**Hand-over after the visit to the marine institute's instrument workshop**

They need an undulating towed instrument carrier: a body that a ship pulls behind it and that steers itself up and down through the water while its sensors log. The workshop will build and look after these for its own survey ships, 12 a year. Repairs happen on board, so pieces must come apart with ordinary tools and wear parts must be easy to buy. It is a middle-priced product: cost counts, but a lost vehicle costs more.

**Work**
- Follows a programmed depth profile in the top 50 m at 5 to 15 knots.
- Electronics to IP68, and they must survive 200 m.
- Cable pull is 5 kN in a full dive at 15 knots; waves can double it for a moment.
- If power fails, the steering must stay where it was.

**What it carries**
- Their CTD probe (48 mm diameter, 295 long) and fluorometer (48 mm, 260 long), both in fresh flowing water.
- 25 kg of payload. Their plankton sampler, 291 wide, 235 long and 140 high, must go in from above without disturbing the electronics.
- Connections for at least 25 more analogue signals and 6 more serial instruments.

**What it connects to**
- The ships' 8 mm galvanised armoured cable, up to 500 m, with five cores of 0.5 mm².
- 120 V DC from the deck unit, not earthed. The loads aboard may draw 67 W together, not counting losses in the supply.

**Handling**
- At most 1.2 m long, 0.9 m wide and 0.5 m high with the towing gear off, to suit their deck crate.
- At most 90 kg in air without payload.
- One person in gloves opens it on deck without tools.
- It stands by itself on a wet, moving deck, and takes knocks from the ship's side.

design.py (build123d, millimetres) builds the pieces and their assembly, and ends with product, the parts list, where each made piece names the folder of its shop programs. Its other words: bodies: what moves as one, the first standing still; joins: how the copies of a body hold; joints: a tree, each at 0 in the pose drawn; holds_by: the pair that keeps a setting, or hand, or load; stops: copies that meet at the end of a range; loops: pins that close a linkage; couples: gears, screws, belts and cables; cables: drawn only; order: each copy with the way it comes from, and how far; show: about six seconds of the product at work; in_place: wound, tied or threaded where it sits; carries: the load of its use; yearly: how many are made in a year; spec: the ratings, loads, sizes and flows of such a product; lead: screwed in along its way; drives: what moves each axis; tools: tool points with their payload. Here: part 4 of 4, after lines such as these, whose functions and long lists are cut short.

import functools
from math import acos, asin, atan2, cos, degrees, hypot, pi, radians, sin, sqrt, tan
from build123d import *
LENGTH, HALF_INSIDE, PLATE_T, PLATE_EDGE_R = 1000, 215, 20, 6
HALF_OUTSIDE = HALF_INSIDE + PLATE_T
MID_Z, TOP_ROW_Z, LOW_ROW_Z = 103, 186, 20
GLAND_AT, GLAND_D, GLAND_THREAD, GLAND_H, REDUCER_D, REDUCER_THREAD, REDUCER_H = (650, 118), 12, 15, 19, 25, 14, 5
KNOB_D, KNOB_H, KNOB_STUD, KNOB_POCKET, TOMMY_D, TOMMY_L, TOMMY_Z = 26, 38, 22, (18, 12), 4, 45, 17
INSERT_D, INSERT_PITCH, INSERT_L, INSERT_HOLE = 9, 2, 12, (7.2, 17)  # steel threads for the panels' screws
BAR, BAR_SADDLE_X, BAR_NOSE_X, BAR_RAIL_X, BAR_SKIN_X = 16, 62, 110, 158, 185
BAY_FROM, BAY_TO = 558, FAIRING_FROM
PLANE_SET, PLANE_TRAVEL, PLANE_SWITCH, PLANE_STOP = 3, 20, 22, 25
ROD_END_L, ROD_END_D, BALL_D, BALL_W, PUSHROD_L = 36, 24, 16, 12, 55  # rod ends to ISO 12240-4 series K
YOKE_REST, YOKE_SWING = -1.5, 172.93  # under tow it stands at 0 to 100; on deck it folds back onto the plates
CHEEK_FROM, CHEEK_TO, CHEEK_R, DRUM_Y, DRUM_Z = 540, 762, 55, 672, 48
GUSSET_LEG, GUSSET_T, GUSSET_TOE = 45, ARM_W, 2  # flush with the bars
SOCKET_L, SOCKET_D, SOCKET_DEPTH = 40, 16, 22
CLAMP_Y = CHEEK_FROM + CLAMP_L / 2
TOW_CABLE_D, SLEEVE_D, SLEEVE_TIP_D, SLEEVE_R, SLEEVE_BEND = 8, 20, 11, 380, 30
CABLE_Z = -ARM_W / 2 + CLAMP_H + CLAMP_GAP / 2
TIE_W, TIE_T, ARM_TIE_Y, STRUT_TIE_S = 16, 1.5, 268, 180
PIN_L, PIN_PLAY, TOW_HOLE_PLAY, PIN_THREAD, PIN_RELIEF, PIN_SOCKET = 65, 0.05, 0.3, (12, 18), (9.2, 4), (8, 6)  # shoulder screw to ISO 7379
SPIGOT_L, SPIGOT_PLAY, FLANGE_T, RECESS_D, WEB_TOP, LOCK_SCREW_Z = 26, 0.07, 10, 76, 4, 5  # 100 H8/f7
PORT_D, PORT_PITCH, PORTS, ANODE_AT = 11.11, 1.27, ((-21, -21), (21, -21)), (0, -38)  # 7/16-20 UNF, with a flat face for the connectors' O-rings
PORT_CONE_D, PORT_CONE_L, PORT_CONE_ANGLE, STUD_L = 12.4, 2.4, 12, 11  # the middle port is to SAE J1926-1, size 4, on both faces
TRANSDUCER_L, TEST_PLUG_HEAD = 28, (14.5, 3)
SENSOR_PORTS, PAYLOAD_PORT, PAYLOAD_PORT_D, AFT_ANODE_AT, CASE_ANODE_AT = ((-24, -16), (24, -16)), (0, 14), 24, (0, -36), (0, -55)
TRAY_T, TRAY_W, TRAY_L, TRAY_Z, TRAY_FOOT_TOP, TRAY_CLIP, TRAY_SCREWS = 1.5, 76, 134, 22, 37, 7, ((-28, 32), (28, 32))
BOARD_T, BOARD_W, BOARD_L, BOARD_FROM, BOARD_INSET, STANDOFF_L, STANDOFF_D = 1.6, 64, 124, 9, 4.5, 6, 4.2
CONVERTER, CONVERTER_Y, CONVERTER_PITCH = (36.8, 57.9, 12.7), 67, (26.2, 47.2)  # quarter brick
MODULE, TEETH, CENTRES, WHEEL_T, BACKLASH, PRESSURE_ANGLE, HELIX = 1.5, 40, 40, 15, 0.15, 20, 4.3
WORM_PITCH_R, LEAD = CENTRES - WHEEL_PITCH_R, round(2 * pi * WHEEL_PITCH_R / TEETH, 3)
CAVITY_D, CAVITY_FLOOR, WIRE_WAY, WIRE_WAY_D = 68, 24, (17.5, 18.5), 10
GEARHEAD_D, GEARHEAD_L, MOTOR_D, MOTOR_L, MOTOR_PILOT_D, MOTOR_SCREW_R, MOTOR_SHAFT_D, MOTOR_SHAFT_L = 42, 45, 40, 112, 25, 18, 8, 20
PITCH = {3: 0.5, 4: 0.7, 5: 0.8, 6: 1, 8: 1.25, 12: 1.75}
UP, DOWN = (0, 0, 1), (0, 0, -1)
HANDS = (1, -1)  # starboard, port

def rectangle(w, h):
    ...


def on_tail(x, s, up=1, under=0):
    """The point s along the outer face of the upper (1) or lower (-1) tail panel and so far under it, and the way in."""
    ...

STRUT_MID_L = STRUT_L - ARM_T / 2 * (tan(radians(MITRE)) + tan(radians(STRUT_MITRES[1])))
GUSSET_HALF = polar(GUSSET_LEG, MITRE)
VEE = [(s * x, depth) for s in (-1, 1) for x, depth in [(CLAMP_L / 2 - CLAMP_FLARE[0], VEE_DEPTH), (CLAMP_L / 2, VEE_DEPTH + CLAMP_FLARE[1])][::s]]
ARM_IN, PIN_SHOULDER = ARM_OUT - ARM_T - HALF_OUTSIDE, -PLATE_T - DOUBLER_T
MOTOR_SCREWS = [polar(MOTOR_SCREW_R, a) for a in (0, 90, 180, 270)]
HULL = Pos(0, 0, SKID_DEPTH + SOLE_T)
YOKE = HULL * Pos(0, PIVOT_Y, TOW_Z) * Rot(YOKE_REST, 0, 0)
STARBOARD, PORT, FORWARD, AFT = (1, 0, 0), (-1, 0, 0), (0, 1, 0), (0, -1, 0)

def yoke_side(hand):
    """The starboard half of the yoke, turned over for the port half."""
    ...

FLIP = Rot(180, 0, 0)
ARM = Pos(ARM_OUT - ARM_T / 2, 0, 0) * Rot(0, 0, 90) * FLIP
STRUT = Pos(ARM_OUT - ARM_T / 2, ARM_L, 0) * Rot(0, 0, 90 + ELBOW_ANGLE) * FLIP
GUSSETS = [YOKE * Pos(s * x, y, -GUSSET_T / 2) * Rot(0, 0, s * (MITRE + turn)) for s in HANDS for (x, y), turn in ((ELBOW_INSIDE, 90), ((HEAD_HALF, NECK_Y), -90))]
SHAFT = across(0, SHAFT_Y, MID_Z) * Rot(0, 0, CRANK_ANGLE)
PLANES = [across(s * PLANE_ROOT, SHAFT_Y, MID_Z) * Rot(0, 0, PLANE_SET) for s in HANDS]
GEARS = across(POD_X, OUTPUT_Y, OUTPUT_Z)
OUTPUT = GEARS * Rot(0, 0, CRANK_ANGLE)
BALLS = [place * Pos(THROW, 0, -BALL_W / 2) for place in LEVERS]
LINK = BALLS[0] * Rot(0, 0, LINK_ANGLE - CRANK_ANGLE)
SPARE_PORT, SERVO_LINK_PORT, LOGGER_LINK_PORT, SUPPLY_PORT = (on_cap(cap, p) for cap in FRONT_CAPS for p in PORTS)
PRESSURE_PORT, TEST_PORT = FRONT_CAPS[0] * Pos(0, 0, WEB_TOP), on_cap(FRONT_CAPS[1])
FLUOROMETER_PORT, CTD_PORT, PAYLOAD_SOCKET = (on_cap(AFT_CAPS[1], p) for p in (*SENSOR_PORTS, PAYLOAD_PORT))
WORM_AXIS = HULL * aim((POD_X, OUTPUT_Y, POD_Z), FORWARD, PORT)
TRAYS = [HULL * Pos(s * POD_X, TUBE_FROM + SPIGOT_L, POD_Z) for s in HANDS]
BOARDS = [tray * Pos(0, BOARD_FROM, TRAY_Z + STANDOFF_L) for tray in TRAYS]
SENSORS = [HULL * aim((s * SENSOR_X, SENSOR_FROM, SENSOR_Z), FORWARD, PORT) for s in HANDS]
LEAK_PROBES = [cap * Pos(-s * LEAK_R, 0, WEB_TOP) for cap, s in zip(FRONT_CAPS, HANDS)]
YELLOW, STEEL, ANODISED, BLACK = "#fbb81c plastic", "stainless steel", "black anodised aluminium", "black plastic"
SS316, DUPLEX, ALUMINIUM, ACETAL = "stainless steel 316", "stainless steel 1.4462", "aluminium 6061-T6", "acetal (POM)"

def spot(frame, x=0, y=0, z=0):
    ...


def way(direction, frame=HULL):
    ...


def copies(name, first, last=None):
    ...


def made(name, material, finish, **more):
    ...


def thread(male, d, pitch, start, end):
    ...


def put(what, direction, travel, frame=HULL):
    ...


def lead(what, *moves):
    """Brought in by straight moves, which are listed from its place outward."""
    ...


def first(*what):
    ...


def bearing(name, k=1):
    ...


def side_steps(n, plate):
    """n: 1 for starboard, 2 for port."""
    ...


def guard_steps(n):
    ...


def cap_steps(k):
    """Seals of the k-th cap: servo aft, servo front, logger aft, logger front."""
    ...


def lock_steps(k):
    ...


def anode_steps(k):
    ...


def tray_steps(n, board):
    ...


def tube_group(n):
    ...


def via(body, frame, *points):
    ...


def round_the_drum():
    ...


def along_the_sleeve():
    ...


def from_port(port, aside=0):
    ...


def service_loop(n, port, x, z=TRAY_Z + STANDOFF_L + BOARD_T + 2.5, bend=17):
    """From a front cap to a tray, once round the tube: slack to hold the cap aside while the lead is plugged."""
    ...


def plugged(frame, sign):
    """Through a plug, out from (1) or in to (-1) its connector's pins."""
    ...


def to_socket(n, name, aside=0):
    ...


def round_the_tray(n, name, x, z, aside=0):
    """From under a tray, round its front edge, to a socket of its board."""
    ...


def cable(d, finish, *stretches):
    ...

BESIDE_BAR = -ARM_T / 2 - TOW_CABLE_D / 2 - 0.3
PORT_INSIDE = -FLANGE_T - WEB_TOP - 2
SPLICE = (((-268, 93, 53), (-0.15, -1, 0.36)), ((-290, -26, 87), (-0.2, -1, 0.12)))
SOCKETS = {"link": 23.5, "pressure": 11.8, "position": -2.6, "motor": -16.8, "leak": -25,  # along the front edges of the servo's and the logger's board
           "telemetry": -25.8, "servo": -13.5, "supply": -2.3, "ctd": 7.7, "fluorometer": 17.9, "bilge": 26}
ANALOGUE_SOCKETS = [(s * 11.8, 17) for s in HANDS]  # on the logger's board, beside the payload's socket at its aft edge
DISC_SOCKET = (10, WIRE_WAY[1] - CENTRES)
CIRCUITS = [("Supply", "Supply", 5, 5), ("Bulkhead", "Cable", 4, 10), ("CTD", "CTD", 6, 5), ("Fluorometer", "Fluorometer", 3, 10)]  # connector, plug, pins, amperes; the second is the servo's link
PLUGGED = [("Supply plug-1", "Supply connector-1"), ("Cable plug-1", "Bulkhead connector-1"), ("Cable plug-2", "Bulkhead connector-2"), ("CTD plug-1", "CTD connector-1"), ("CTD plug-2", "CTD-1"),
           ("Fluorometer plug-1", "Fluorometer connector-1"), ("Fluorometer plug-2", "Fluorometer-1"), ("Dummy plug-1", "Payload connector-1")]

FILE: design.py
TERMINALS = MOTOR_L + 3 + WEB_TOP - SPIGOT_L

product = {
    "name": "Undulating towed vehicle",
    "yearly": 12,
    "pieces": {
        **made("Starboard plate", "HDPE", YELLOW), **made("Port plate", "HDPE", YELLOW), **made("Tail panel", "HDPE", YELLOW), **made("Under panel", "HDPE", YELLOW),
        **made("Tail wedge", "HDPE", YELLOW), **made("Tail ledge", "HDPE", YELLOW), **made("Nut plate", SS316, STEEL),
        **made("Skid sole", "rubber EPDM", "black rubber"), **made("Floor", "HDPE", YELLOW), **made("Nose fairing", "PP", YELLOW), **made("Nose rib", "PP", YELLOW), **made("Frame sleeve", SS316, STEEL), **made("Tail sleeve", SS316, STEEL),
        **made("Inlet duct", "PP", BLACK), **made("Bay duct", "PP", BLACK), **made("Flow cell", "PA12", "light grey plastic"), **made("Starboard plane", "HDPE", BLACK), **made("Port plane", "HDPE", BLACK),
        **made("Lid", SS316, STEEL), **made("Lid knob", SS316, STEEL, threads=[thread(True, 6, 1, (0, 0, -2), (0, 0, -KNOB_STUD))]),
        **made("Cross member", SS316, STEEL, threads=[thread(False, 6, 1, (0, 0, BAR / 2), (0, 0, -BAR / 2))]), **made("Doubler", SS316, STEEL), **made("Tow block", SS316, STEEL), **made("Nut keeper", SS316, STEEL), **made("Payload rail", SS316, STEEL),
        **made("Ballast", SS316, STEEL), **made("Foot backing", SS316, STEEL), **made("Depressor channel", SS316, STEEL), **made("Channel spacer", SS316, STEEL),
        **made("Guard rail right", SS316, STEEL), **made("Guard rail left", SS316, STEEL), **made("Front foot", SS316, STEEL), **made("Rear foot", SS316, STEEL),
        **made("Plane shaft", SS316, STEEL), **made("Shaft collar", SS316, STEEL), **made("Plane lever", SS316, STEEL), **made("Servo crank", SS316, STEEL),
        # The yoke's joints are bevelled and welded through, and the toes of its welds are ground smooth.
        **made("Yoke arm", DUPLEX, STEEL), **made("Yoke boss", DUPLEX, STEEL), **made("Yoke strut", DUPLEX, STEEL), **made("Yoke gusset", DUPLEX, STEEL), **made("Head cheek", DUPLEX, STEEL), **made("Cable drum", DUPLEX, STEEL),
        **made("Sleeve socket", DUPLEX, STEEL), **made("Clamp seat", DUPLEX, STEEL), **made("Clamp cap", SS316, STEEL),
        **made("Stop bar", SS316, STEEL), **made("Stop buffer", "TPU", YELLOW),
        "Pivot pin": {"bought": "socket shoulder screw ISO 7379, shoulder 16x65, thread M12, stainless A4-80, proof stress 600 MPa", "material": SS316, "finish": STEEL, "grams": 155,
                      "threads": [thread(True, PIN_THREAD[0], PITCH[12], (0, 0, PIN_SHOULDER - PIN_RELIEF[1]), (0, 0, PIN_SHOULDER - PIN_THREAD[1]))]},
        **made("Gear case", ALUMINIUM, ANODISED), **made("Output cover", ALUMINIUM, ANODISED), **made("Motor bulkhead", ALUMINIUM, ANODISED), **made("Housing tube", ALUMINIUM, ANODISED), **made("End cap", ALUMINIUM, ANODISED),
        **made("Sensor cap", ALUMINIUM, ANODISED),
        **made("Output shaft", SS316, STEEL), **made("Worm", "alloy steel 42CrMo4", "steel"),
        # Worm and wheel are packed with synthetic EP worm-gear grease, NLGI 2; the position board beside them is lacquered.
        "Worm wheel": {"bought": "throated worm wheel, CuSn12, module 1.5, 40 teeth, one start right-hand, 40 centres, bored 18 with keyway", "material": "phosphor bronze", "finish": "bronze", "grams": 400},
        **made("Board tray", "aluminium 5052-H32", "aluminium"), **made("Housing saddle", ACETAL, "white plastic"), **made("Sensor cradle", ACETAL, "white plastic"),
        **made("Servo board", "FR4", "green plastic"), **made("Logger board", "FR4", "green plastic"), **made("Position board", "FR4", "green plastic"),
        # All other screws are A4-70. In steel they are set with threadlocker; in the housings and anodes with conductive anti-seize.
        **{name: {"bought": size, "material": SS316, "finish": STEEL} for size, names in {
            "ISO4762 M3x8": ["Tray screw"], "ISO4762 M3x10": ["Position board screw"], "ISO4762 M3x16": ["Motor screw"], "ISO4762 M4x16": ["Cover screw"],
            "ISO4762 M5x20": ["Doubler screw"], "ISO4762 M5x25": ["Frame screw", "Ledge top screw", "Keeper screw", "Bulkhead screw", "Duct screw"],
            "ISO4762 M5x30": ["Tail screw", "Sliding screw", "Clamp screw", "Lower foot screw"], "ISO4762 M5x35": ["Ballast screw"], "ISO4762 M5x40": ["Upper foot screw"],
            "ISO4762 M6x30": ["Ledge screw"], "ISO4762 M6x40": ["Pinch screw"], "ISO4762 M6x80": ["Cradle screw"],
            "ISO4762 M8x30": ["Ballast bolt", "Saddle bolt", "Link bolt"], "ISO10642 M5x16": ["Anode screw"],
            "ISO10642 M5x45": ["Rear foot screw"], "ISO10642 M6x20": ["Floor screw", "Fairing screw", "Rail screw"], "ISO10642 M6x70": ["Channel screw"],
            "ISO7380 M3x6": ["Board screw", "Converter screw"], "ISO7380 M4x10": ["Cap screw"], "ISO7380 M5x20": ["Sole screw"], "ISO7380 M6x20": ["Edge screw"], "ISO4026 M6x8": ["Collar screw", "Lever screw"], "ISO4026 M6x30": ["Plane pin"],
            "ISO7089 M6": ["Cradle washer", "Ledge washer", "Edge washer"], "ISO7089 M8": ["Bolt washer"], "ISO7089 M12": ["Pivot washer"],
            "support washer DIN 988, 20x28x2": ["Stop washer"], "shim DIN 988, 20x28x0.5": ["Worm shim"],
            "heavy washer DIN 7349, 5.3x15x2": ["Wide washer"], "toothed washer DIN 6798, 4.3x8x0.5": ["Bonding washer"], "seal back-up ring 17.6x27.9x1": ["Back-up ring"],
            "ISO7040 M5": ["Sliding nut", "Duct nut"], "ISO7040 M12": ["Pivot nut"], "ISO4035 M8": ["Lock nut"],
            "ISO2338 3x12": ["Cover dowel"], "ISO2338 4x45": ["Tommy pin"], "ROD M8x55": ["Pushrod"], "STANDOFF M3x6": ["Standoff"],
            "parallel key DIN 6885 A 6x6x25": ["Lever key", "Wheel key"], "parallel key DIN 6885 A 5x5x22": ["Crank key"]}.items() for name in names},
        **{f"{name} {part} ring": {"bought": f"BEARING {size}"} for name, size in (("Blind bearing", 6002), ("Output bearing", 6003)) for part in ("outer", "inner")},
        # The hardest stall gives 1.5 kN of worm thrust; at 30 degrees these bear 7.9 and 9 kN along the axis.
        **{f"{name} {part} ring": {"bought": f"angular contact ball bearing {size}, 30 degrees", "material": "bearing steel 100Cr6", "finish": "steel", "grams": grams}
           for name, size, rings in (("Tip bearing", "7000 A, 10x26x8", (13, 6)), ("Worm bearing", "7001 A, 12x28x8", (14, 7))) for part, grams in zip(("outer", "inner"), rings)},
        **{name: {"bought": f"ORING {size}", "material": "rubber NBR", "finish": "black rubber"} for name, size in (("Cap O-ring", "94x3.53"), ("Cover O-ring", "63.5x2.5"), ("Face O-ring", "66x2.5"))},
        "Stop pin": {"bought": "hardened dowel pin ISO 8734 6x20", "material": "bearing steel 100Cr6", "finish": "steel", "grams": 4.4},
        "Thread insert": {"bought": "self-tapping insert for plastics, M5 in 9x12, A4", "material": SS316, "finish": STEEL, "grams": 3,
                          "threads": [thread(True, INSERT_D, -INSERT_PITCH, (0, 0, 0), (0, 0, -INSERT_L)), thread(False, 5, 0.8, (0, 0, 0), (0, 0, -INSERT_L))]},
        "Shaft bush": {"bought": "flanged plastic plain bearing 20x23x21.5, flange 30x1.5, for running in water", "material": ACETAL, "finish": "white plastic", "grams": 3.6},
        "Pivot bush": {"bought": "flanged plastic plain bearing 16x18x12, flange 24x1, for running in water", "material": ACETAL, "finish": "white plastic", "grams": 1.2},
        "Stop circlip": {"bought": "circlip DIN 471 20x1.2, A4", "material": SS316, "finish": STEEL, "grams": 1.3},
        "Shaft seal": {"bought": "rotary shaft seal 17x28x7, 25 bar", "material": "rubber FKM", "finish": "black rubber", "grams": 5},
        "Rod end": {"bought": "rod end M8 female, stainless, PTFE lined", "material": SS316, "finish": STEEL, "grams": 36, "threads": [thread(False, 8, 1.25, (ROD_END_L, 0, 0), (ROD_END_L - 17, 0, 0))]},
        "Rod end ball": {"bought": "rod end M8 female, stainless, PTFE lined", "material": SS316, "finish": STEEL, "grams": 10},
        "Gearmotor": {"bought": "DC motor 24 V 30 W 3000 rpm with planetary gearbox 50:1", "finish": "steel", "grams": 670, "threads": [thread(False, 3, 0.5, (*p, 0), (*p, 8)) for p in MOTOR_SCREWS]},
        "Gearmotor shaft": {"bought": "DC motor 24 V 30 W 3000 rpm with planetary gearbox 50:1", "finish": "steel", "grams": 12},
        "Limit magnet": {"bought": "MAGNET 4x10"},
        "Ring magnet": {"bought": "ring magnet 27x19x6, magnetised across", "finish": "nickel", "grams": 13},
        "Board spacer": {"bought": "nylon spacer 6x3.2x3", "material": "PA6", "finish": "white plastic", "grams": 0.1},
        "Anode": {"bought": "zinc disc anode 30x10, countersunk for M5", "material": "zinc", "finish": "zinc", "grams": 48},
        # Each circuit has its own number of pins, so no plug goes on another's connector.
        **{name: {"bought": what, "material": SS316, "finish": STEEL, "grams": grams, "threads": [thread(True, PORT_D, PORT_PITCH, (0, 0, 0), (0, 0, end))]} for name, what, grams, end in (
            ("Pressure sensor", "pressure transducer 0-25 bar absolute, 3.3 V, inlet through its SAE J1926 stud 7/16-20 UNF with O-ring", 60, -STUD_L),
            ("Test plug", "hexagon socket plug, SAE J1926 stud 7/16-20 UNF with O-ring", 11, -STUD_L), ("Blanking plug", "connector blank, 7/16-20 UNF with face O-ring", 22, PORT_INSIDE),
            *[(f"{name} connector", f"wet-mate bulkhead connector, {pins} pins, 300 V, {amps} A, 7/16-20 UNF with face O-ring", 40, PORT_INSIDE) for name, _, pins, amps in CIRCUITS])},
        **{f"{name} plug": {"bought": f"wet-mate cable plug, {pins} pins, 300 V, {amps} A, keyed, with locking sleeve", "material": "rubber CR", "finish": "black rubber", "grams": 25} for _, name, pins, amps in CIRCUITS},
        "Payload connector": {"bought": "underwater bulkhead connector, 37 pins, 3 A, M24x1.5 with face O-ring", "material": SS316, "finish": STEEL, "grams": 170,
                              "threads": [thread(True, PAYLOAD_PORT_D, 1.5, (0, 0, 0), (0, 0, PORT_INSIDE))]},
        "Dummy plug": {"bought": "dummy plug for the 37-pin connector, with locking sleeve", "material": "rubber CR", "finish": "black rubber", "grams": 35},
        "Leak probe": {"bought": "leak probe, self-adhesive", "finish": "blue plastic", "grams": 1},
        "Power converter": {"bought": "isolated DC/DC converter, 43 to 160 V in, 24 V 100 W out, quarter brick, with fused input lead", "finish": BLACK, "grams": 70, "threads": [thread(False, 3, 0.5, (*p, 0), (*p, -7)) for p in rectangle(*CONVERTER_PITCH)]},
        "CTD": {"bought": "CTD probe 12 V 0.3 W, RS-232, 500 m", "finish": "titanium", "grams": 1000},
        "Fluorometer": {"bought": "chlorophyll fluorometer 12 V 0.7 W, 0-5 V, 600 m", "finish": BLACK, "grams": 700},
        "Gland reducer": {"bought": "thread reducer M25x1.5 to M12x1.5", "material": "PA6", "finish": BLACK, "grams": 8,
                          "threads": [thread(True, REDUCER_D, 1.5, (0, 0, 0), (0, 0, -REDUCER_THREAD)), thread(False, GLAND_D, 1.5, (0, 0, REDUCER_H), (0, 0, -REDUCER_THREAD))]},
        "Lead gland": {"bought": "cable gland M12x1.5, long thread, for 3 to 6.5 mm cable", "material": "PA6", "finish": BLACK, "grams": 4, "threads": [thread(True, GLAND_D, 1.5, (0, 0, 0), (0, 0, -GLAND_THREAD))]},
        "Cable sleeve": {"bought": "polyurethane bend restrictor for 8 mm cable", "material": "TPU", "finish": "#7f9ba6 plastic", "grams": 40},
        "Cable tie": {"bought": "rubber cable strap 16 mm", "material": "rubber EPDM", "finish": "black rubber", "grams": 3},
        "Clamp washer": {"bought": "rubber washer 5.3x9x2", "material": "rubber EPDM", "finish": "black rubber", "grams": 0.1},
    },
    "bodies": {
        "hull": [],
        "yoke": [*copies("Yoke arm", 2), *copies("Yoke strut", 2), *copies("Yoke gusset", 4), *copies("Head cheek", 2), "Cable drum-1", "Sleeve socket-1", "Cable sleeve-1", "Clamp seat-1", "Clamp cap-1",
                 *copies("Clamp screw", 4), *copies("Clamp washer", 4), *copies("Cable tie", 2), *copies("Yoke boss", 2), *copies("Pivot bush", 4)],
        "planes": ["Plane shaft-1", "Starboard plane-1", "Port plane-1", *copies("Plane pin", 6), *copies("Shaft collar", 2), *copies("Collar screw", 2), "Plane lever-1", "Lever key-1", "Lever screw-1", "Rod end ball-1", "Link bolt-1"],
        "pushrod": ["Pushrod-1", *copies("Rod end", 2), *copies("Lock nut", 2)],
        "servo output": ["Output shaft-1", "Worm wheel-1", "Wheel key-1", "Stop pin-1", "Limit magnet-1", "Ring magnet-1", "Blind bearing inner ring-1", "Output bearing inner ring-1",
                         "Servo crank-1", *copies("Crank key", 2), "Lever screw-2", "Rod end ball-2", "Link bolt-2"],
        "worm": ["Worm-1", "Gearmotor shaft-1", "Tip bearing inner ring-1", "Worm bearing inner ring-1"],
    },

    "joins": [
        # Yoke and guards are TIG-welded in jigs; ribs and inlet are hot-gas welded into the fairing.
        *[[f"{a}-{n}", f"{b}-{n}", "weld"] for n in (1, 2) for a, b in (("Yoke boss", "Yoke arm"), ("Yoke arm", "Yoke strut"), ("Yoke strut", "Head cheek"), ("Guard rail right", "Rear foot"), ("Guard rail left", "Rear foot"))],
        *[[f"Yoke gusset-{2 * n - k}", f"{b}-{n}", "weld"] for n in (1, 2) for k, other in ((1, "Yoke arm"), (0, "Head cheek")) for b in (other, "Yoke strut")],
        *[[a, cheek, "weld"] for a in ("Cable drum-1", "Sleeve socket-1", "Clamp seat-1") for cheek in copies("Head cheek", 2)],
        *[[f"Guard rail {hand}-{n}", f"Front foot-{2 * n - k}", "weld"] for n in (1, 2) for hand, k in (("right", 1), ("left", 0))],
        *[[f"Tow block-{n}", f"Doubler-{n}", "weld"] for n in (1, 2)],
        *[[part, "Nose fairing-1", "weld"] for part in ("Inlet duct-1", *copies("Nose rib", 4))], *[[spacer, "Depressor channel-1", "weld"] for spacer in copies("Channel spacer", 4)], ["Flow cell-1", "Bay duct-1", "clamp"],
        ["Shaft bush-1", "Starboard plate-1", "press"], ["Shaft bush-2", "Port plate-1", "press"], *[[f"Pivot bush-{2 * n - k}", f"Yoke {part}-{n}", "press"] for n in (1, 2) for k, part in ((1, "boss"), (1, "arm"), (0, "arm"))],
        *[[clip, "Stop bar-1", "snap"] for clip in copies("Stop circlip", 2)],
        *[[buffer, "Stop bar-1", "press"] for buffer in copies("Stop buffer", 2)],
        ["Tommy pin-1", "Lid knob-1", "press"], ["Stop pin-1", "Worm wheel-1", "press"], ["Cover dowel-1", "Gear case-1", "press"], ["Cable sleeve-1", "Sleeve socket-1", "press"],
        ["Cable tie-1", "Yoke strut-2", "tie"], ["Cable tie-2", "Yoke arm-2", "tie"],
        *[[seal, "Output cover-1", "press"] for seal in copies("Shaft seal", 2)],
        # Each bearing's other ring is a sliding fit, and bears on a shoulder or on the shim.
        ["Output bearing inner ring-1", "Output shaft-1", "press"], ["Worm bearing inner ring-1", "Worm-1", "press"], *[[f"{name} bearing outer ring-1", "Gear case-1", "press"] for name in ("Blind", "Tip")],
        ["Limit magnet-1", "Worm wheel-1", "glue"], ["Ring magnet-1", "Output shaft-1", "glue"], *[[f"Leak probe-{n}", f"End cap-{n}", "glue"] for n in (1, 2)],
        # The standoffs clinch themselves into the tray
        *[[f"Standoff-{k}", f"Board tray-{(k + 3) // 4}", "press"] for k in range(1, 9)],
        *[[f"Housing saddle-{k}", f"Housing tube-{(k + 1) // 2}", "clamp"] for k in range(1, 5)],
        *[[cradle, sensor, "clamp"] for sensor in ("CTD-1", "Fluorometer-1") for cradle in copies("Sensor cradle", 2)],
        # Each plug is pushed on, and held by its screwed locking sleeve
        *[[plug, socket, "press"] for plug, socket in PLUGGED],
    ],
    "joints": [
        {"name": "yoke", "type": "hinge", "on": "hull", "moves": "yoke", "at": spot(YOKE), "axis": [1, 0, 0], "range": [0, YOKE_SWING], "holds_by": "load"},
        {"name": "planes", "type": "hinge", "on": "hull", "moves": "planes", "at": spot(SHAFT), "axis": [1, 0, 0], "range": [-PLANE_TRAVEL - PLANE_SET, PLANE_TRAVEL - PLANE_SET]},
        {"name": "pushrod", "type": "hinge", "on": "planes", "moves": "pushrod", "at": spot(BALLS[0]), "axis": [1, 0, 0]},
        {"name": "servo output", "type": "hinge", "on": "hull", "moves": "servo output", "at": spot(GEARS), "axis": [1, 0, 0]},
        {"name": "worm", "type": "hinge", "on": "hull", "moves": "worm", "at": spot(WORM_AXIS), "axis": way(FORWARD)},
    ],
    "stops": [{"joint": "yoke", "at": 0, "between": ["Yoke arm-1", "Stop bar-1"]}, {"joint": "yoke", "at": YOKE_SWING, "between": ["Yoke gusset-1", "Starboard plate-1"]}],
    "loops": [{"between": ["pushrod", "servo output"], "at": spot(BALLS[1]), "axis": [1, 0, 0]}],
    "couples": [{"follows": "worm", "drive": "servo output", "ratio": -TEETH, "between": ["Worm-1", "Worm wheel-1"]}],
    # The bridge's limit of 1.2 A gives 0.07 N m at the motor; x 50 x 0.7 in the gearbox and x 40 x 0.41 in the greased worm, that is 40 N m.
    # Run in and warm (0.47) it stalls at 46 N m, which keys and bearings are sized for; from rest and cold (0.27) it still gives 26.
    # The brake is the worm, which locks itself
    "drives": [{"joint": "planes", "by": ["Gearmotor-1", "Gearmotor shaft-1"], "rated": 20, "peak": 40, "speed": 9, "brake": True}],
    "tools": [{"on": "Payload rail-1", "at": spot(HULL, 0, (BAY_FROM + BAY_TO) / 2, MID_Z), "payload_kg": 25}],

    # 120 V DC 1.5 A, floating: deck unit (isolator, stop button and insulation monitor, which cut everything), tow cable, splice, yoke lead, supply connector, fused converter.
    # The tow cable is 500 m at most, with cores of 0.5 mm2: a loop of 36 ohms. With the motor stalled and every rail full, 67 W, the converter takes 76 W: 0.85 A at 90 V. It works down to 43 V.
    # 24 V 4 A: converter to logger board; by the link cable to the servo board, whose bridge (limit 1.2 A) feeds the gearmotor. The worm holds the planes without power.
    # 24 V 1 A, fused, and 12 V: logger board to the payload connector, with an RS-485 bus for seven instruments, 31 analogue inputs and their return.
    # 12 V 1 A: logger board to CTD, fluorometer and payload. 3.3 V 1 A: each board's logic and leak probe; on the servo board also position board and pressure sensor.
    # RS-485 runs in the second pair of tow cable and link cable; the tow cable's fifth core is its reference. The tow cable's galvanised armour lies bare on drum and clamp.
    "cables": [
        cable(TOW_CABLE_D, "zinc steel",
              via("yoke", YOKE, ((0, 1048, 402), (0, 0.08, -1)), ((0, 1052, 226), (0, -0.14, -1)), ((0, 1022, 120), (0, -0.5, -1))), via("yoke", YOKE, *along_the_sleeve()),
              via("yoke", YOKE, ((0, CHEEK_TO - SOCKET_DEPTH, 0), AFT), ((0.9, CHEEK_TO - SOCKET_L, -0.3), (0.1, -1, -0.04)), *round_the_drum(),
                  *[((0, CLAMP_Y + x, CABLE_Z), AFT) for x in (VEE[2][0], VEE[1][0])]),
              via("yoke", yoke_side(-1) * STRUT, ((STRUT_MID_L - 50, -28, CABLE_Z), (-1, 0.1, 0)), *[((s, BESIDE_BAR, CABLE_Z), PORT) for s in (STRUT_TIE_S + 25, STRUT_TIE_S - 25, 85)]),
              via("yoke", GUSSETS[2], ((0, GUSSET_HALF[1] + GUSSET_TOE + TOW_CABLE_D, GUSSET_T / 2 + CABLE_Z), STARBOARD)),
              via("yoke", yoke_side(-1) * ARM, *[((ARM_TIE_Y + s, BESIDE_BAR, CABLE_Z), PORT) for s in (4, -12)]), via("yoke", YOKE, ((-242, 182, 25), (-0.06, -1, 0.42)), SPLICE[0])),
        cable(11, "black rubber", via("yoke", YOKE, *SPLICE)),
        cable(5, "dark grey rubber", via("yoke", YOKE, SPLICE[1]), via("hull", HULL, ((-306, 648, 232), (-0.1, -0.1, -1)), ((-303, 648, 160), (0.15, 0, -1)), ((-HALF_OUTSIDE - REDUCER_H - GLAND_H - 4, *GLAND_AT), STARBOARD),
                                                                   ((-HALF_INSIDE + 15, *GLAND_AT), STARBOARD), ((-170, 650, 92), (0.35, -0.2, -1))), plugged(SUPPLY_PORT, -1)),
        cable(6, "black rubber", plugged(LOGGER_LINK_PORT, 1), via("hull", HULL, ((-160, 646, 136), UP), ((-160, 612, 163), AFT), ((-160, 572, 163), AFT), ((-132, 544, 163), STARBOARD),
                                                                   ((132, 544, 163), STARBOARD), ((160, 572, 163), FORWARD), ((160, 612, 163), FORWARD), ((160, 646, 136), DOWN)), plugged(SERVO_LINK_PORT, -1)),
        *[cable(6, "black rubber", plugged(port, 1), via("hull", HULL, (turn, STARBOARD)), plugged(sensor * FLIP, -1))
          for port, sensor, turn in ((FLUOROMETER_PORT, SENSORS[1], (-68, 153, 62)), (CTD_PORT, SENSORS[0], (-50, 123, 58)))],
        cable(4, "grey plastic", service_loop(0, SERVO_LINK_PORT, SOCKETS["link"]), to_socket(0, "link")),
        cable(3, "blue plastic", service_loop(0, PRESSURE_PORT * Pos(0, 0, TRANSDUCER_L + PORT_INSIDE) * FLIP, SOCKETS["pressure"], bend=12), to_socket(0, "pressure")),
        *[cable(2, "yellow plastic", service_loop(n, LEAK_PROBES[n] * Pos(0, 0, 4 + PORT_INSIDE) * FLIP, SOCKETS[name]), to_socket(n, name)) for n, name in enumerate(("leak", "bilge"))],
        *[cable(1.8, colour, via("hull", TRAYS[0], ((s * 13, TERMINALS, 0), FORWARD)), round_the_tray(0, "motor", s * 13, 0, s * 1.25)) for s, colour in zip(HANDS, ("red plastic", "black plastic"))],
        cable(3, "grey plastic", via("hull", GEARS, ((DISC_SOCKET[0] + 3, DISC_SOCKET[1], WIRE_WAY[0]), STARBOARD)), via("hull", TRAYS[0], ((WIRE_WAY[0], TERMINALS - 10, WIRE_WAY[1]), FORWARD)), round_the_tray(0, "position", 22, 8)),
        cable(3, "red plastic", service_loop(1, SUPPLY_PORT, -10, TRAY_Z - 8), via("hull", TRAYS[1], ((-10, CONVERTER_Y + CONVERTER[1] / 2, TRAY_Z - 8), AFT))),
        cable(2.5, "green plastic", service_loop(1, SUPPLY_PORT, SOCKETS["telemetry"]), to_socket(1, "telemetry")),
        cable(3, "red plastic", via("hull", TRAYS[1], ((5, CONVERTER_Y + CONVERTER[1] / 2, TRAY_Z - 8), FORWARD)), round_the_tray(1, "supply", 0, 4)),
        cable(4, "grey plastic", service_loop(1, LOGGER_LINK_PORT, SOCKETS["servo"]), to_socket(1, "servo")),
        *[cable(3, "blue plastic", from_port(port), round_the_tray(1, name, x, -8)) for port, name, x in ((CTD_PORT, "ctd", 2), (FLUOROMETER_PORT, "fluorometer", 18))],
        cable(3.5, "grey plastic", from_port(PAYLOAD_SOCKET), via("hull", BOARDS[1], ((0, 3, BOARD_T + 2.5), FORWARD))),
        *[cable(4, "white plastic", from_port(PAYLOAD_SOCKET, -x / 2), via("hull", BOARDS[1], ((x, y - 6, BOARD_T + 9), (0, 1, 0.2)), ((x, y, BOARD_T + 9.5), FORWARD))) for x, y in ANALOGUE_SOCKETS],
    ],
    "order": [
        *side_steps(1, "Starboard plate-1"), *side_steps(2, "Port plate-1"),
        {"group": "tail", "steps": [first("Tail wedge-1"), put(copies("Nut plate", 2), FORWARD, 25),
                                    *[step for up, panel, k in ((1, "Tail panel-1", 1), (-1, "Under panel-1", 4)) for step in (
                                        put(what, -Vector(on_tail(0, 0, up)[1]), 40) for what in (copies("Thread insert", k, k + 2), panel, copies("Tail sleeve", k, k + 2), copies("Tail screw", k, k + 2)))]]},
        {"group": "ledge", "steps": [first("Tail ledge-1"), put("Thread insert-7", -Vector(on_tail(0, 0)[1]), 20)]},
        {"group": "tail bar", "steps": [first("Cross member-6"), put("@ledge", DOWN, 20), put("Ledge washer-1", DOWN, 10), put("Ledge screw-1", DOWN, 45)]},
        {"group": "channel", "steps": [first("Depressor channel-1"), put(copies("Channel spacer", 4), UP, 20)]},
        {"group": "plane shaft", "steps": [first("Plane shaft-1"), put("Lever key-1", (1, 0, 0), 15, SHAFT), put("Plane lever-1", STARBOARD, 300), put("Lever screw-1", (0, 1, 0), 20, SHAFT),
                                           put("Shaft collar-1", STARBOARD, 170), put("Shaft collar-2", PORT, 170), put(copies("Collar screw", 2), (1, 0, 0), 20, SHAFT)]},
        {"group": "nose", "steps": [first("Nose fairing-1"), *[put(rib, AFT, 200) for rib in copies("Nose rib", 4)], put("Inlet duct-1", FORWARD, 200)]},
        {"group": "wheel", "steps": [first("Worm wheel-1"), put("Stop pin-1", PORT, 25), put("Limit magnet-1", STARBOARD, 15)]},
        {"group": "output shaft", "steps": [first("Output shaft-1"), put("Ring magnet-1", STARBOARD, 25), put("Wheel key-1", (1, 0, 0), 15, OUTPUT), put("@wheel", PORT, 90), put(bearing("Output bearing"), PORT, 70)]},
        {"group": "output cover", "steps": [first("Output cover-1"), put("Shaft seal-1", PORT, 25), put("Back-up ring-1", PORT, 20), put("Shaft seal-2", PORT, 20),
                                            put("Cover O-ring-1", STARBOARD, 35), put("Cover O-ring-2", STARBOARD, 25)]},
        {"group": "worm", "steps": [first("Worm-1"), put(bearing("Worm bearing"), FORWARD, 35)]},
        {"group": "motor", "steps": [first("Motor bulkhead-1"), put(["Gearmotor-1", "Gearmotor shaft-1"], FORWARD, 50), put(copies("Motor screw", 4), AFT, 35), put("Face O-ring-1", AFT, 20), *cap_steps(1)]},
        {"group": "tray 1", "steps": [first("Board tray-1"), put(copies("Standoff", 4), DOWN, 15)]},
        {"group": "tray 2", "steps": [first("Board tray-2"), put(copies("Standoff", 5, 8), DOWN, 15), put("Power converter-1", DOWN, 20), put(copies("Converter screw", 4), UP, 15)]},
        {"group": "servo cap", "steps": [first("End cap-1"), put("Pressure sensor-1", AFT, 40), put(["Bulkhead connector-1", "Blanking plug-1"], FORWARD, 30), *anode_steps(1), put("Leak probe-1", AFT, 30), *cap_steps(2)]},
        {"group": "logger cap", "steps": [first("End cap-2"), put(["Test plug-1", "Bulkhead connector-2", "Supply connector-1"], FORWARD, 30), *anode_steps(2), put("Leak probe-2", AFT, 30), *cap_steps(4)]},
        tube_group(1), tube_group(2),
        {"group": "servo", "steps": [
            first("Gear case-1"), put("Cover dowel-1", PORT, 15), put(bearing("Tip bearing"), FORWARD, 90), put(bearing("Blind bearing"), PORT, 80),
            put(copies("Board spacer", 3), PORT, 70), put("Position board-1", PORT, 70), put(copies("Position board screw", 3), PORT, 80),
            put("@output shaft", PORT, 80), put("@output cover", PORT, 70), put("Bonding washer-5", PORT, 10), put(copies("Cover screw", 4), PORT, 25),
            {**put("@worm", FORWARD, 90), "lead": LEAD, "at": spot(WORM_AXIS)}, put("Worm shim-1", FORWARD, 25),
            put("@motor", FORWARD, 30), put(copies("Bulkhead screw", 4), FORWARD, 50), *tray_steps(1, "Servo board-1"),
            put("@tube 1", FORWARD, 170), *lock_steps(1), put("@servo cap", FORWARD, 40), *lock_steps(2), *anode_steps(4),
            put("Crank key-1", (1, 0, 0), 15, OUTPUT), put("Crank key-2", (-1, 0, 0), 15, OUTPUT), put("Servo crank-1", PORT, 30), put("Lever screw-2", (0, 1, 0), 20, OUTPUT)]},
        {"group": "logger", "steps": [
            first("Sensor cap-1"), put(["Payload connector-1", "CTD connector-1", "Fluorometer connector-1"], AFT, 30), put("Dummy plug-1", AFT, 25), *anode_steps(3), *cap_steps(3), *tray_steps(2, "Logger board-1"),
            put("@tube 2", FORWARD, 170), *lock_steps(3), put("@logger cap", FORWARD, 35), *lock_steps(4)]},
        {"group": "pushrod", "steps": [first("Pushrod-1"), put("Lock nut-1", (-1, 0, 0), 30, LINK), put("Lock nut-2", (1, 0, 0), 30, LINK),
                                       put(["Rod end-1", "Rod end ball-1"], (-1, 0, 0), 25, LINK), put(["Rod end-2", "Rod end ball-2"], (1, 0, 0), 25, LINK)]},
        {"group": "knob", "steps": [first("Lid knob-1"), put("Tommy pin-1", STARBOARD, 35)]},
        {"group": "yoke", "steps": [
            first("Head cheek-1"), put(["Cable drum-1", "Sleeve socket-1", "Clamp seat-1"], PORT, 20), put("Head cheek-2", PORT, 20),
            put("Yoke strut-1", STARBOARD, 20), put("Yoke strut-2", PORT, 20), put(copies("Yoke arm", 2), AFT, 20, YOKE), put(copies("Yoke gusset", 4), UP, 20, YOKE),
            put("Yoke boss-1", PORT, 20), put("Yoke boss-2", STARBOARD, 20),
            put(["Pivot bush-1", "Pivot bush-4"], PORT, 25), put(["Pivot bush-2", "Pivot bush-3"], STARBOARD, 25), put("Cable sleeve-1", FORWARD, 30, YOKE),
            put(copies("Clamp washer", 4), UP, 70, YOKE), put("Clamp cap-1", UP, 70, YOKE), put(copies("Clamp screw", 4), UP, 70, YOKE), {"put": copies("Cable tie", 2), "in_place": "tied"}]},
        {"group": "sensors", "steps": [first("Sensor cradle-1"), put(["CTD-1", "Fluorometer-1"], FORWARD, 80), put("Sensor cradle-2", FORWARD, 120), put("Flow cell-1", FORWARD, 120)]},
        first("@side 2"),
        put([*copies("Cross member", 5), "Cross member-7"], STARBOARD, 40), put("@tail bar", STARBOARD, 40), put(copies("Frame screw", 8, 14), PORT, 60),
        put("@plane shaft", STARBOARD, 160), put("@side 1", STARBOARD, 160), put(copies("Frame screw", 7), STARBOARD, 140), *guard_steps(1), *guard_steps(2),
        put("@tail", AFT, 220), put(copies("Rear foot screw", 2), STARBOARD, 190), put(copies("Rear foot screw", 3, 4), PORT, 190),
        *[put(what, -Vector(on_tail(0, 0)[1]), 240) for what in ("Tail sleeve-7", "Ledge top screw-1")],
        put("Floor-1", DOWN, 70), put("@nose", FORWARD, 210), put(copies("Floor screw", 8), DOWN, 30), put(copies("Fairing screw", 4), UP, 30),
        put("Stop bar-1", STARBOARD, 560), *[put(f"Stop {what}-{n}", side, 50) for n, side in ((1, STARBOARD), (2, PORT)) for what in ("washer", "circlip")],
        put(copies("Edge washer", 6), DOWN, 15), put(copies("Edge screw", 6), DOWN, 30),
        put("@channel", DOWN, 60), put(copies("Channel screw", 4), DOWN, 80),
        put("Starboard plane-1", STARBOARD, 150), put("Port plane-1", PORT, 150), put(copies("Plane pin", 6), (1, 0, 0), 70, PLANES[0]),
        lead(copies("Payload rail", 2), (0, 0, 60), (0, -50, 0), (0, 0, 160)), lead(copies("Rail screw", 4), (0, 0, 60), (0, -50, 0), (0, 0, 160)),
        lead("@servo", (-20, 0, 0), (0, 0, 220)), put(copies("Saddle bolt", 2), STARBOARD, 45),
        lead("@pushrod", (-20, 0, 0), (0, 60, 0), (0, 0, 200)), lead(copies("Link bolt", 2), (-32, 0, 0), (0, 60, 0), (0, 0, 200)),
        lead("@logger", (20, 0, 0), (0, 0, 220)), put(copies("Saddle bolt", 3, 4), PORT, 45),
        lead("@sensors", (0, 0, 20), (0, 24, 0), (0, 0, 200)), put(copies("Cradle washer", 4), UP, 20), put(copies("Cradle screw", 4), UP, 120),
        put("Bay duct-1", FORWARD, 475), put("Duct screw-1", STARBOARD, 35), put("Duct nut-1", PORT, 15),
        put([*copies("Cable plug", 2), "Supply plug-1"], FORWARD, 20), put([*copies("CTD plug", 2), *copies("Fluorometer plug", 2)], AFT, 20),
        # Afterwards the lid slides out under the yoke when that is folded back.
        put("Lid-1", FORWARD, 720), put("@knob", UP, 35), put("@yoke", UP, 80),
        put("Pivot pin-1", STARBOARD, 110), put("Pivot pin-2", PORT, 110),
    ],
    "show": [{"move": {"yoke": 60}, "seconds": 1.2}, {"move": {"planes": -PLANE_TRAVEL - PLANE_SET, "yoke": 35}, "seconds": 1.5}, {"move": {"planes": PLANE_TRAVEL - PLANE_SET, "yoke": 85}, "seconds": 2.2},
             {"move": {"planes": 0, "yoke": 0}, "seconds": 1.4}],
    "carries": [{"on": copies("Payload rail", 2), "newtons": 250}],
    # The tow cable pulls 5 kN in a full dive at 15 knots.
    "spec": {"grams": 80600, "volts": 120, "watts": 67, "ip": 68,
             "loads": [{"on": "Cable drum-1", "newtons": 5000, "way": way(FORWARD, YOKE)}, {"joint": "planes", "newton_metres": 20}]},
}
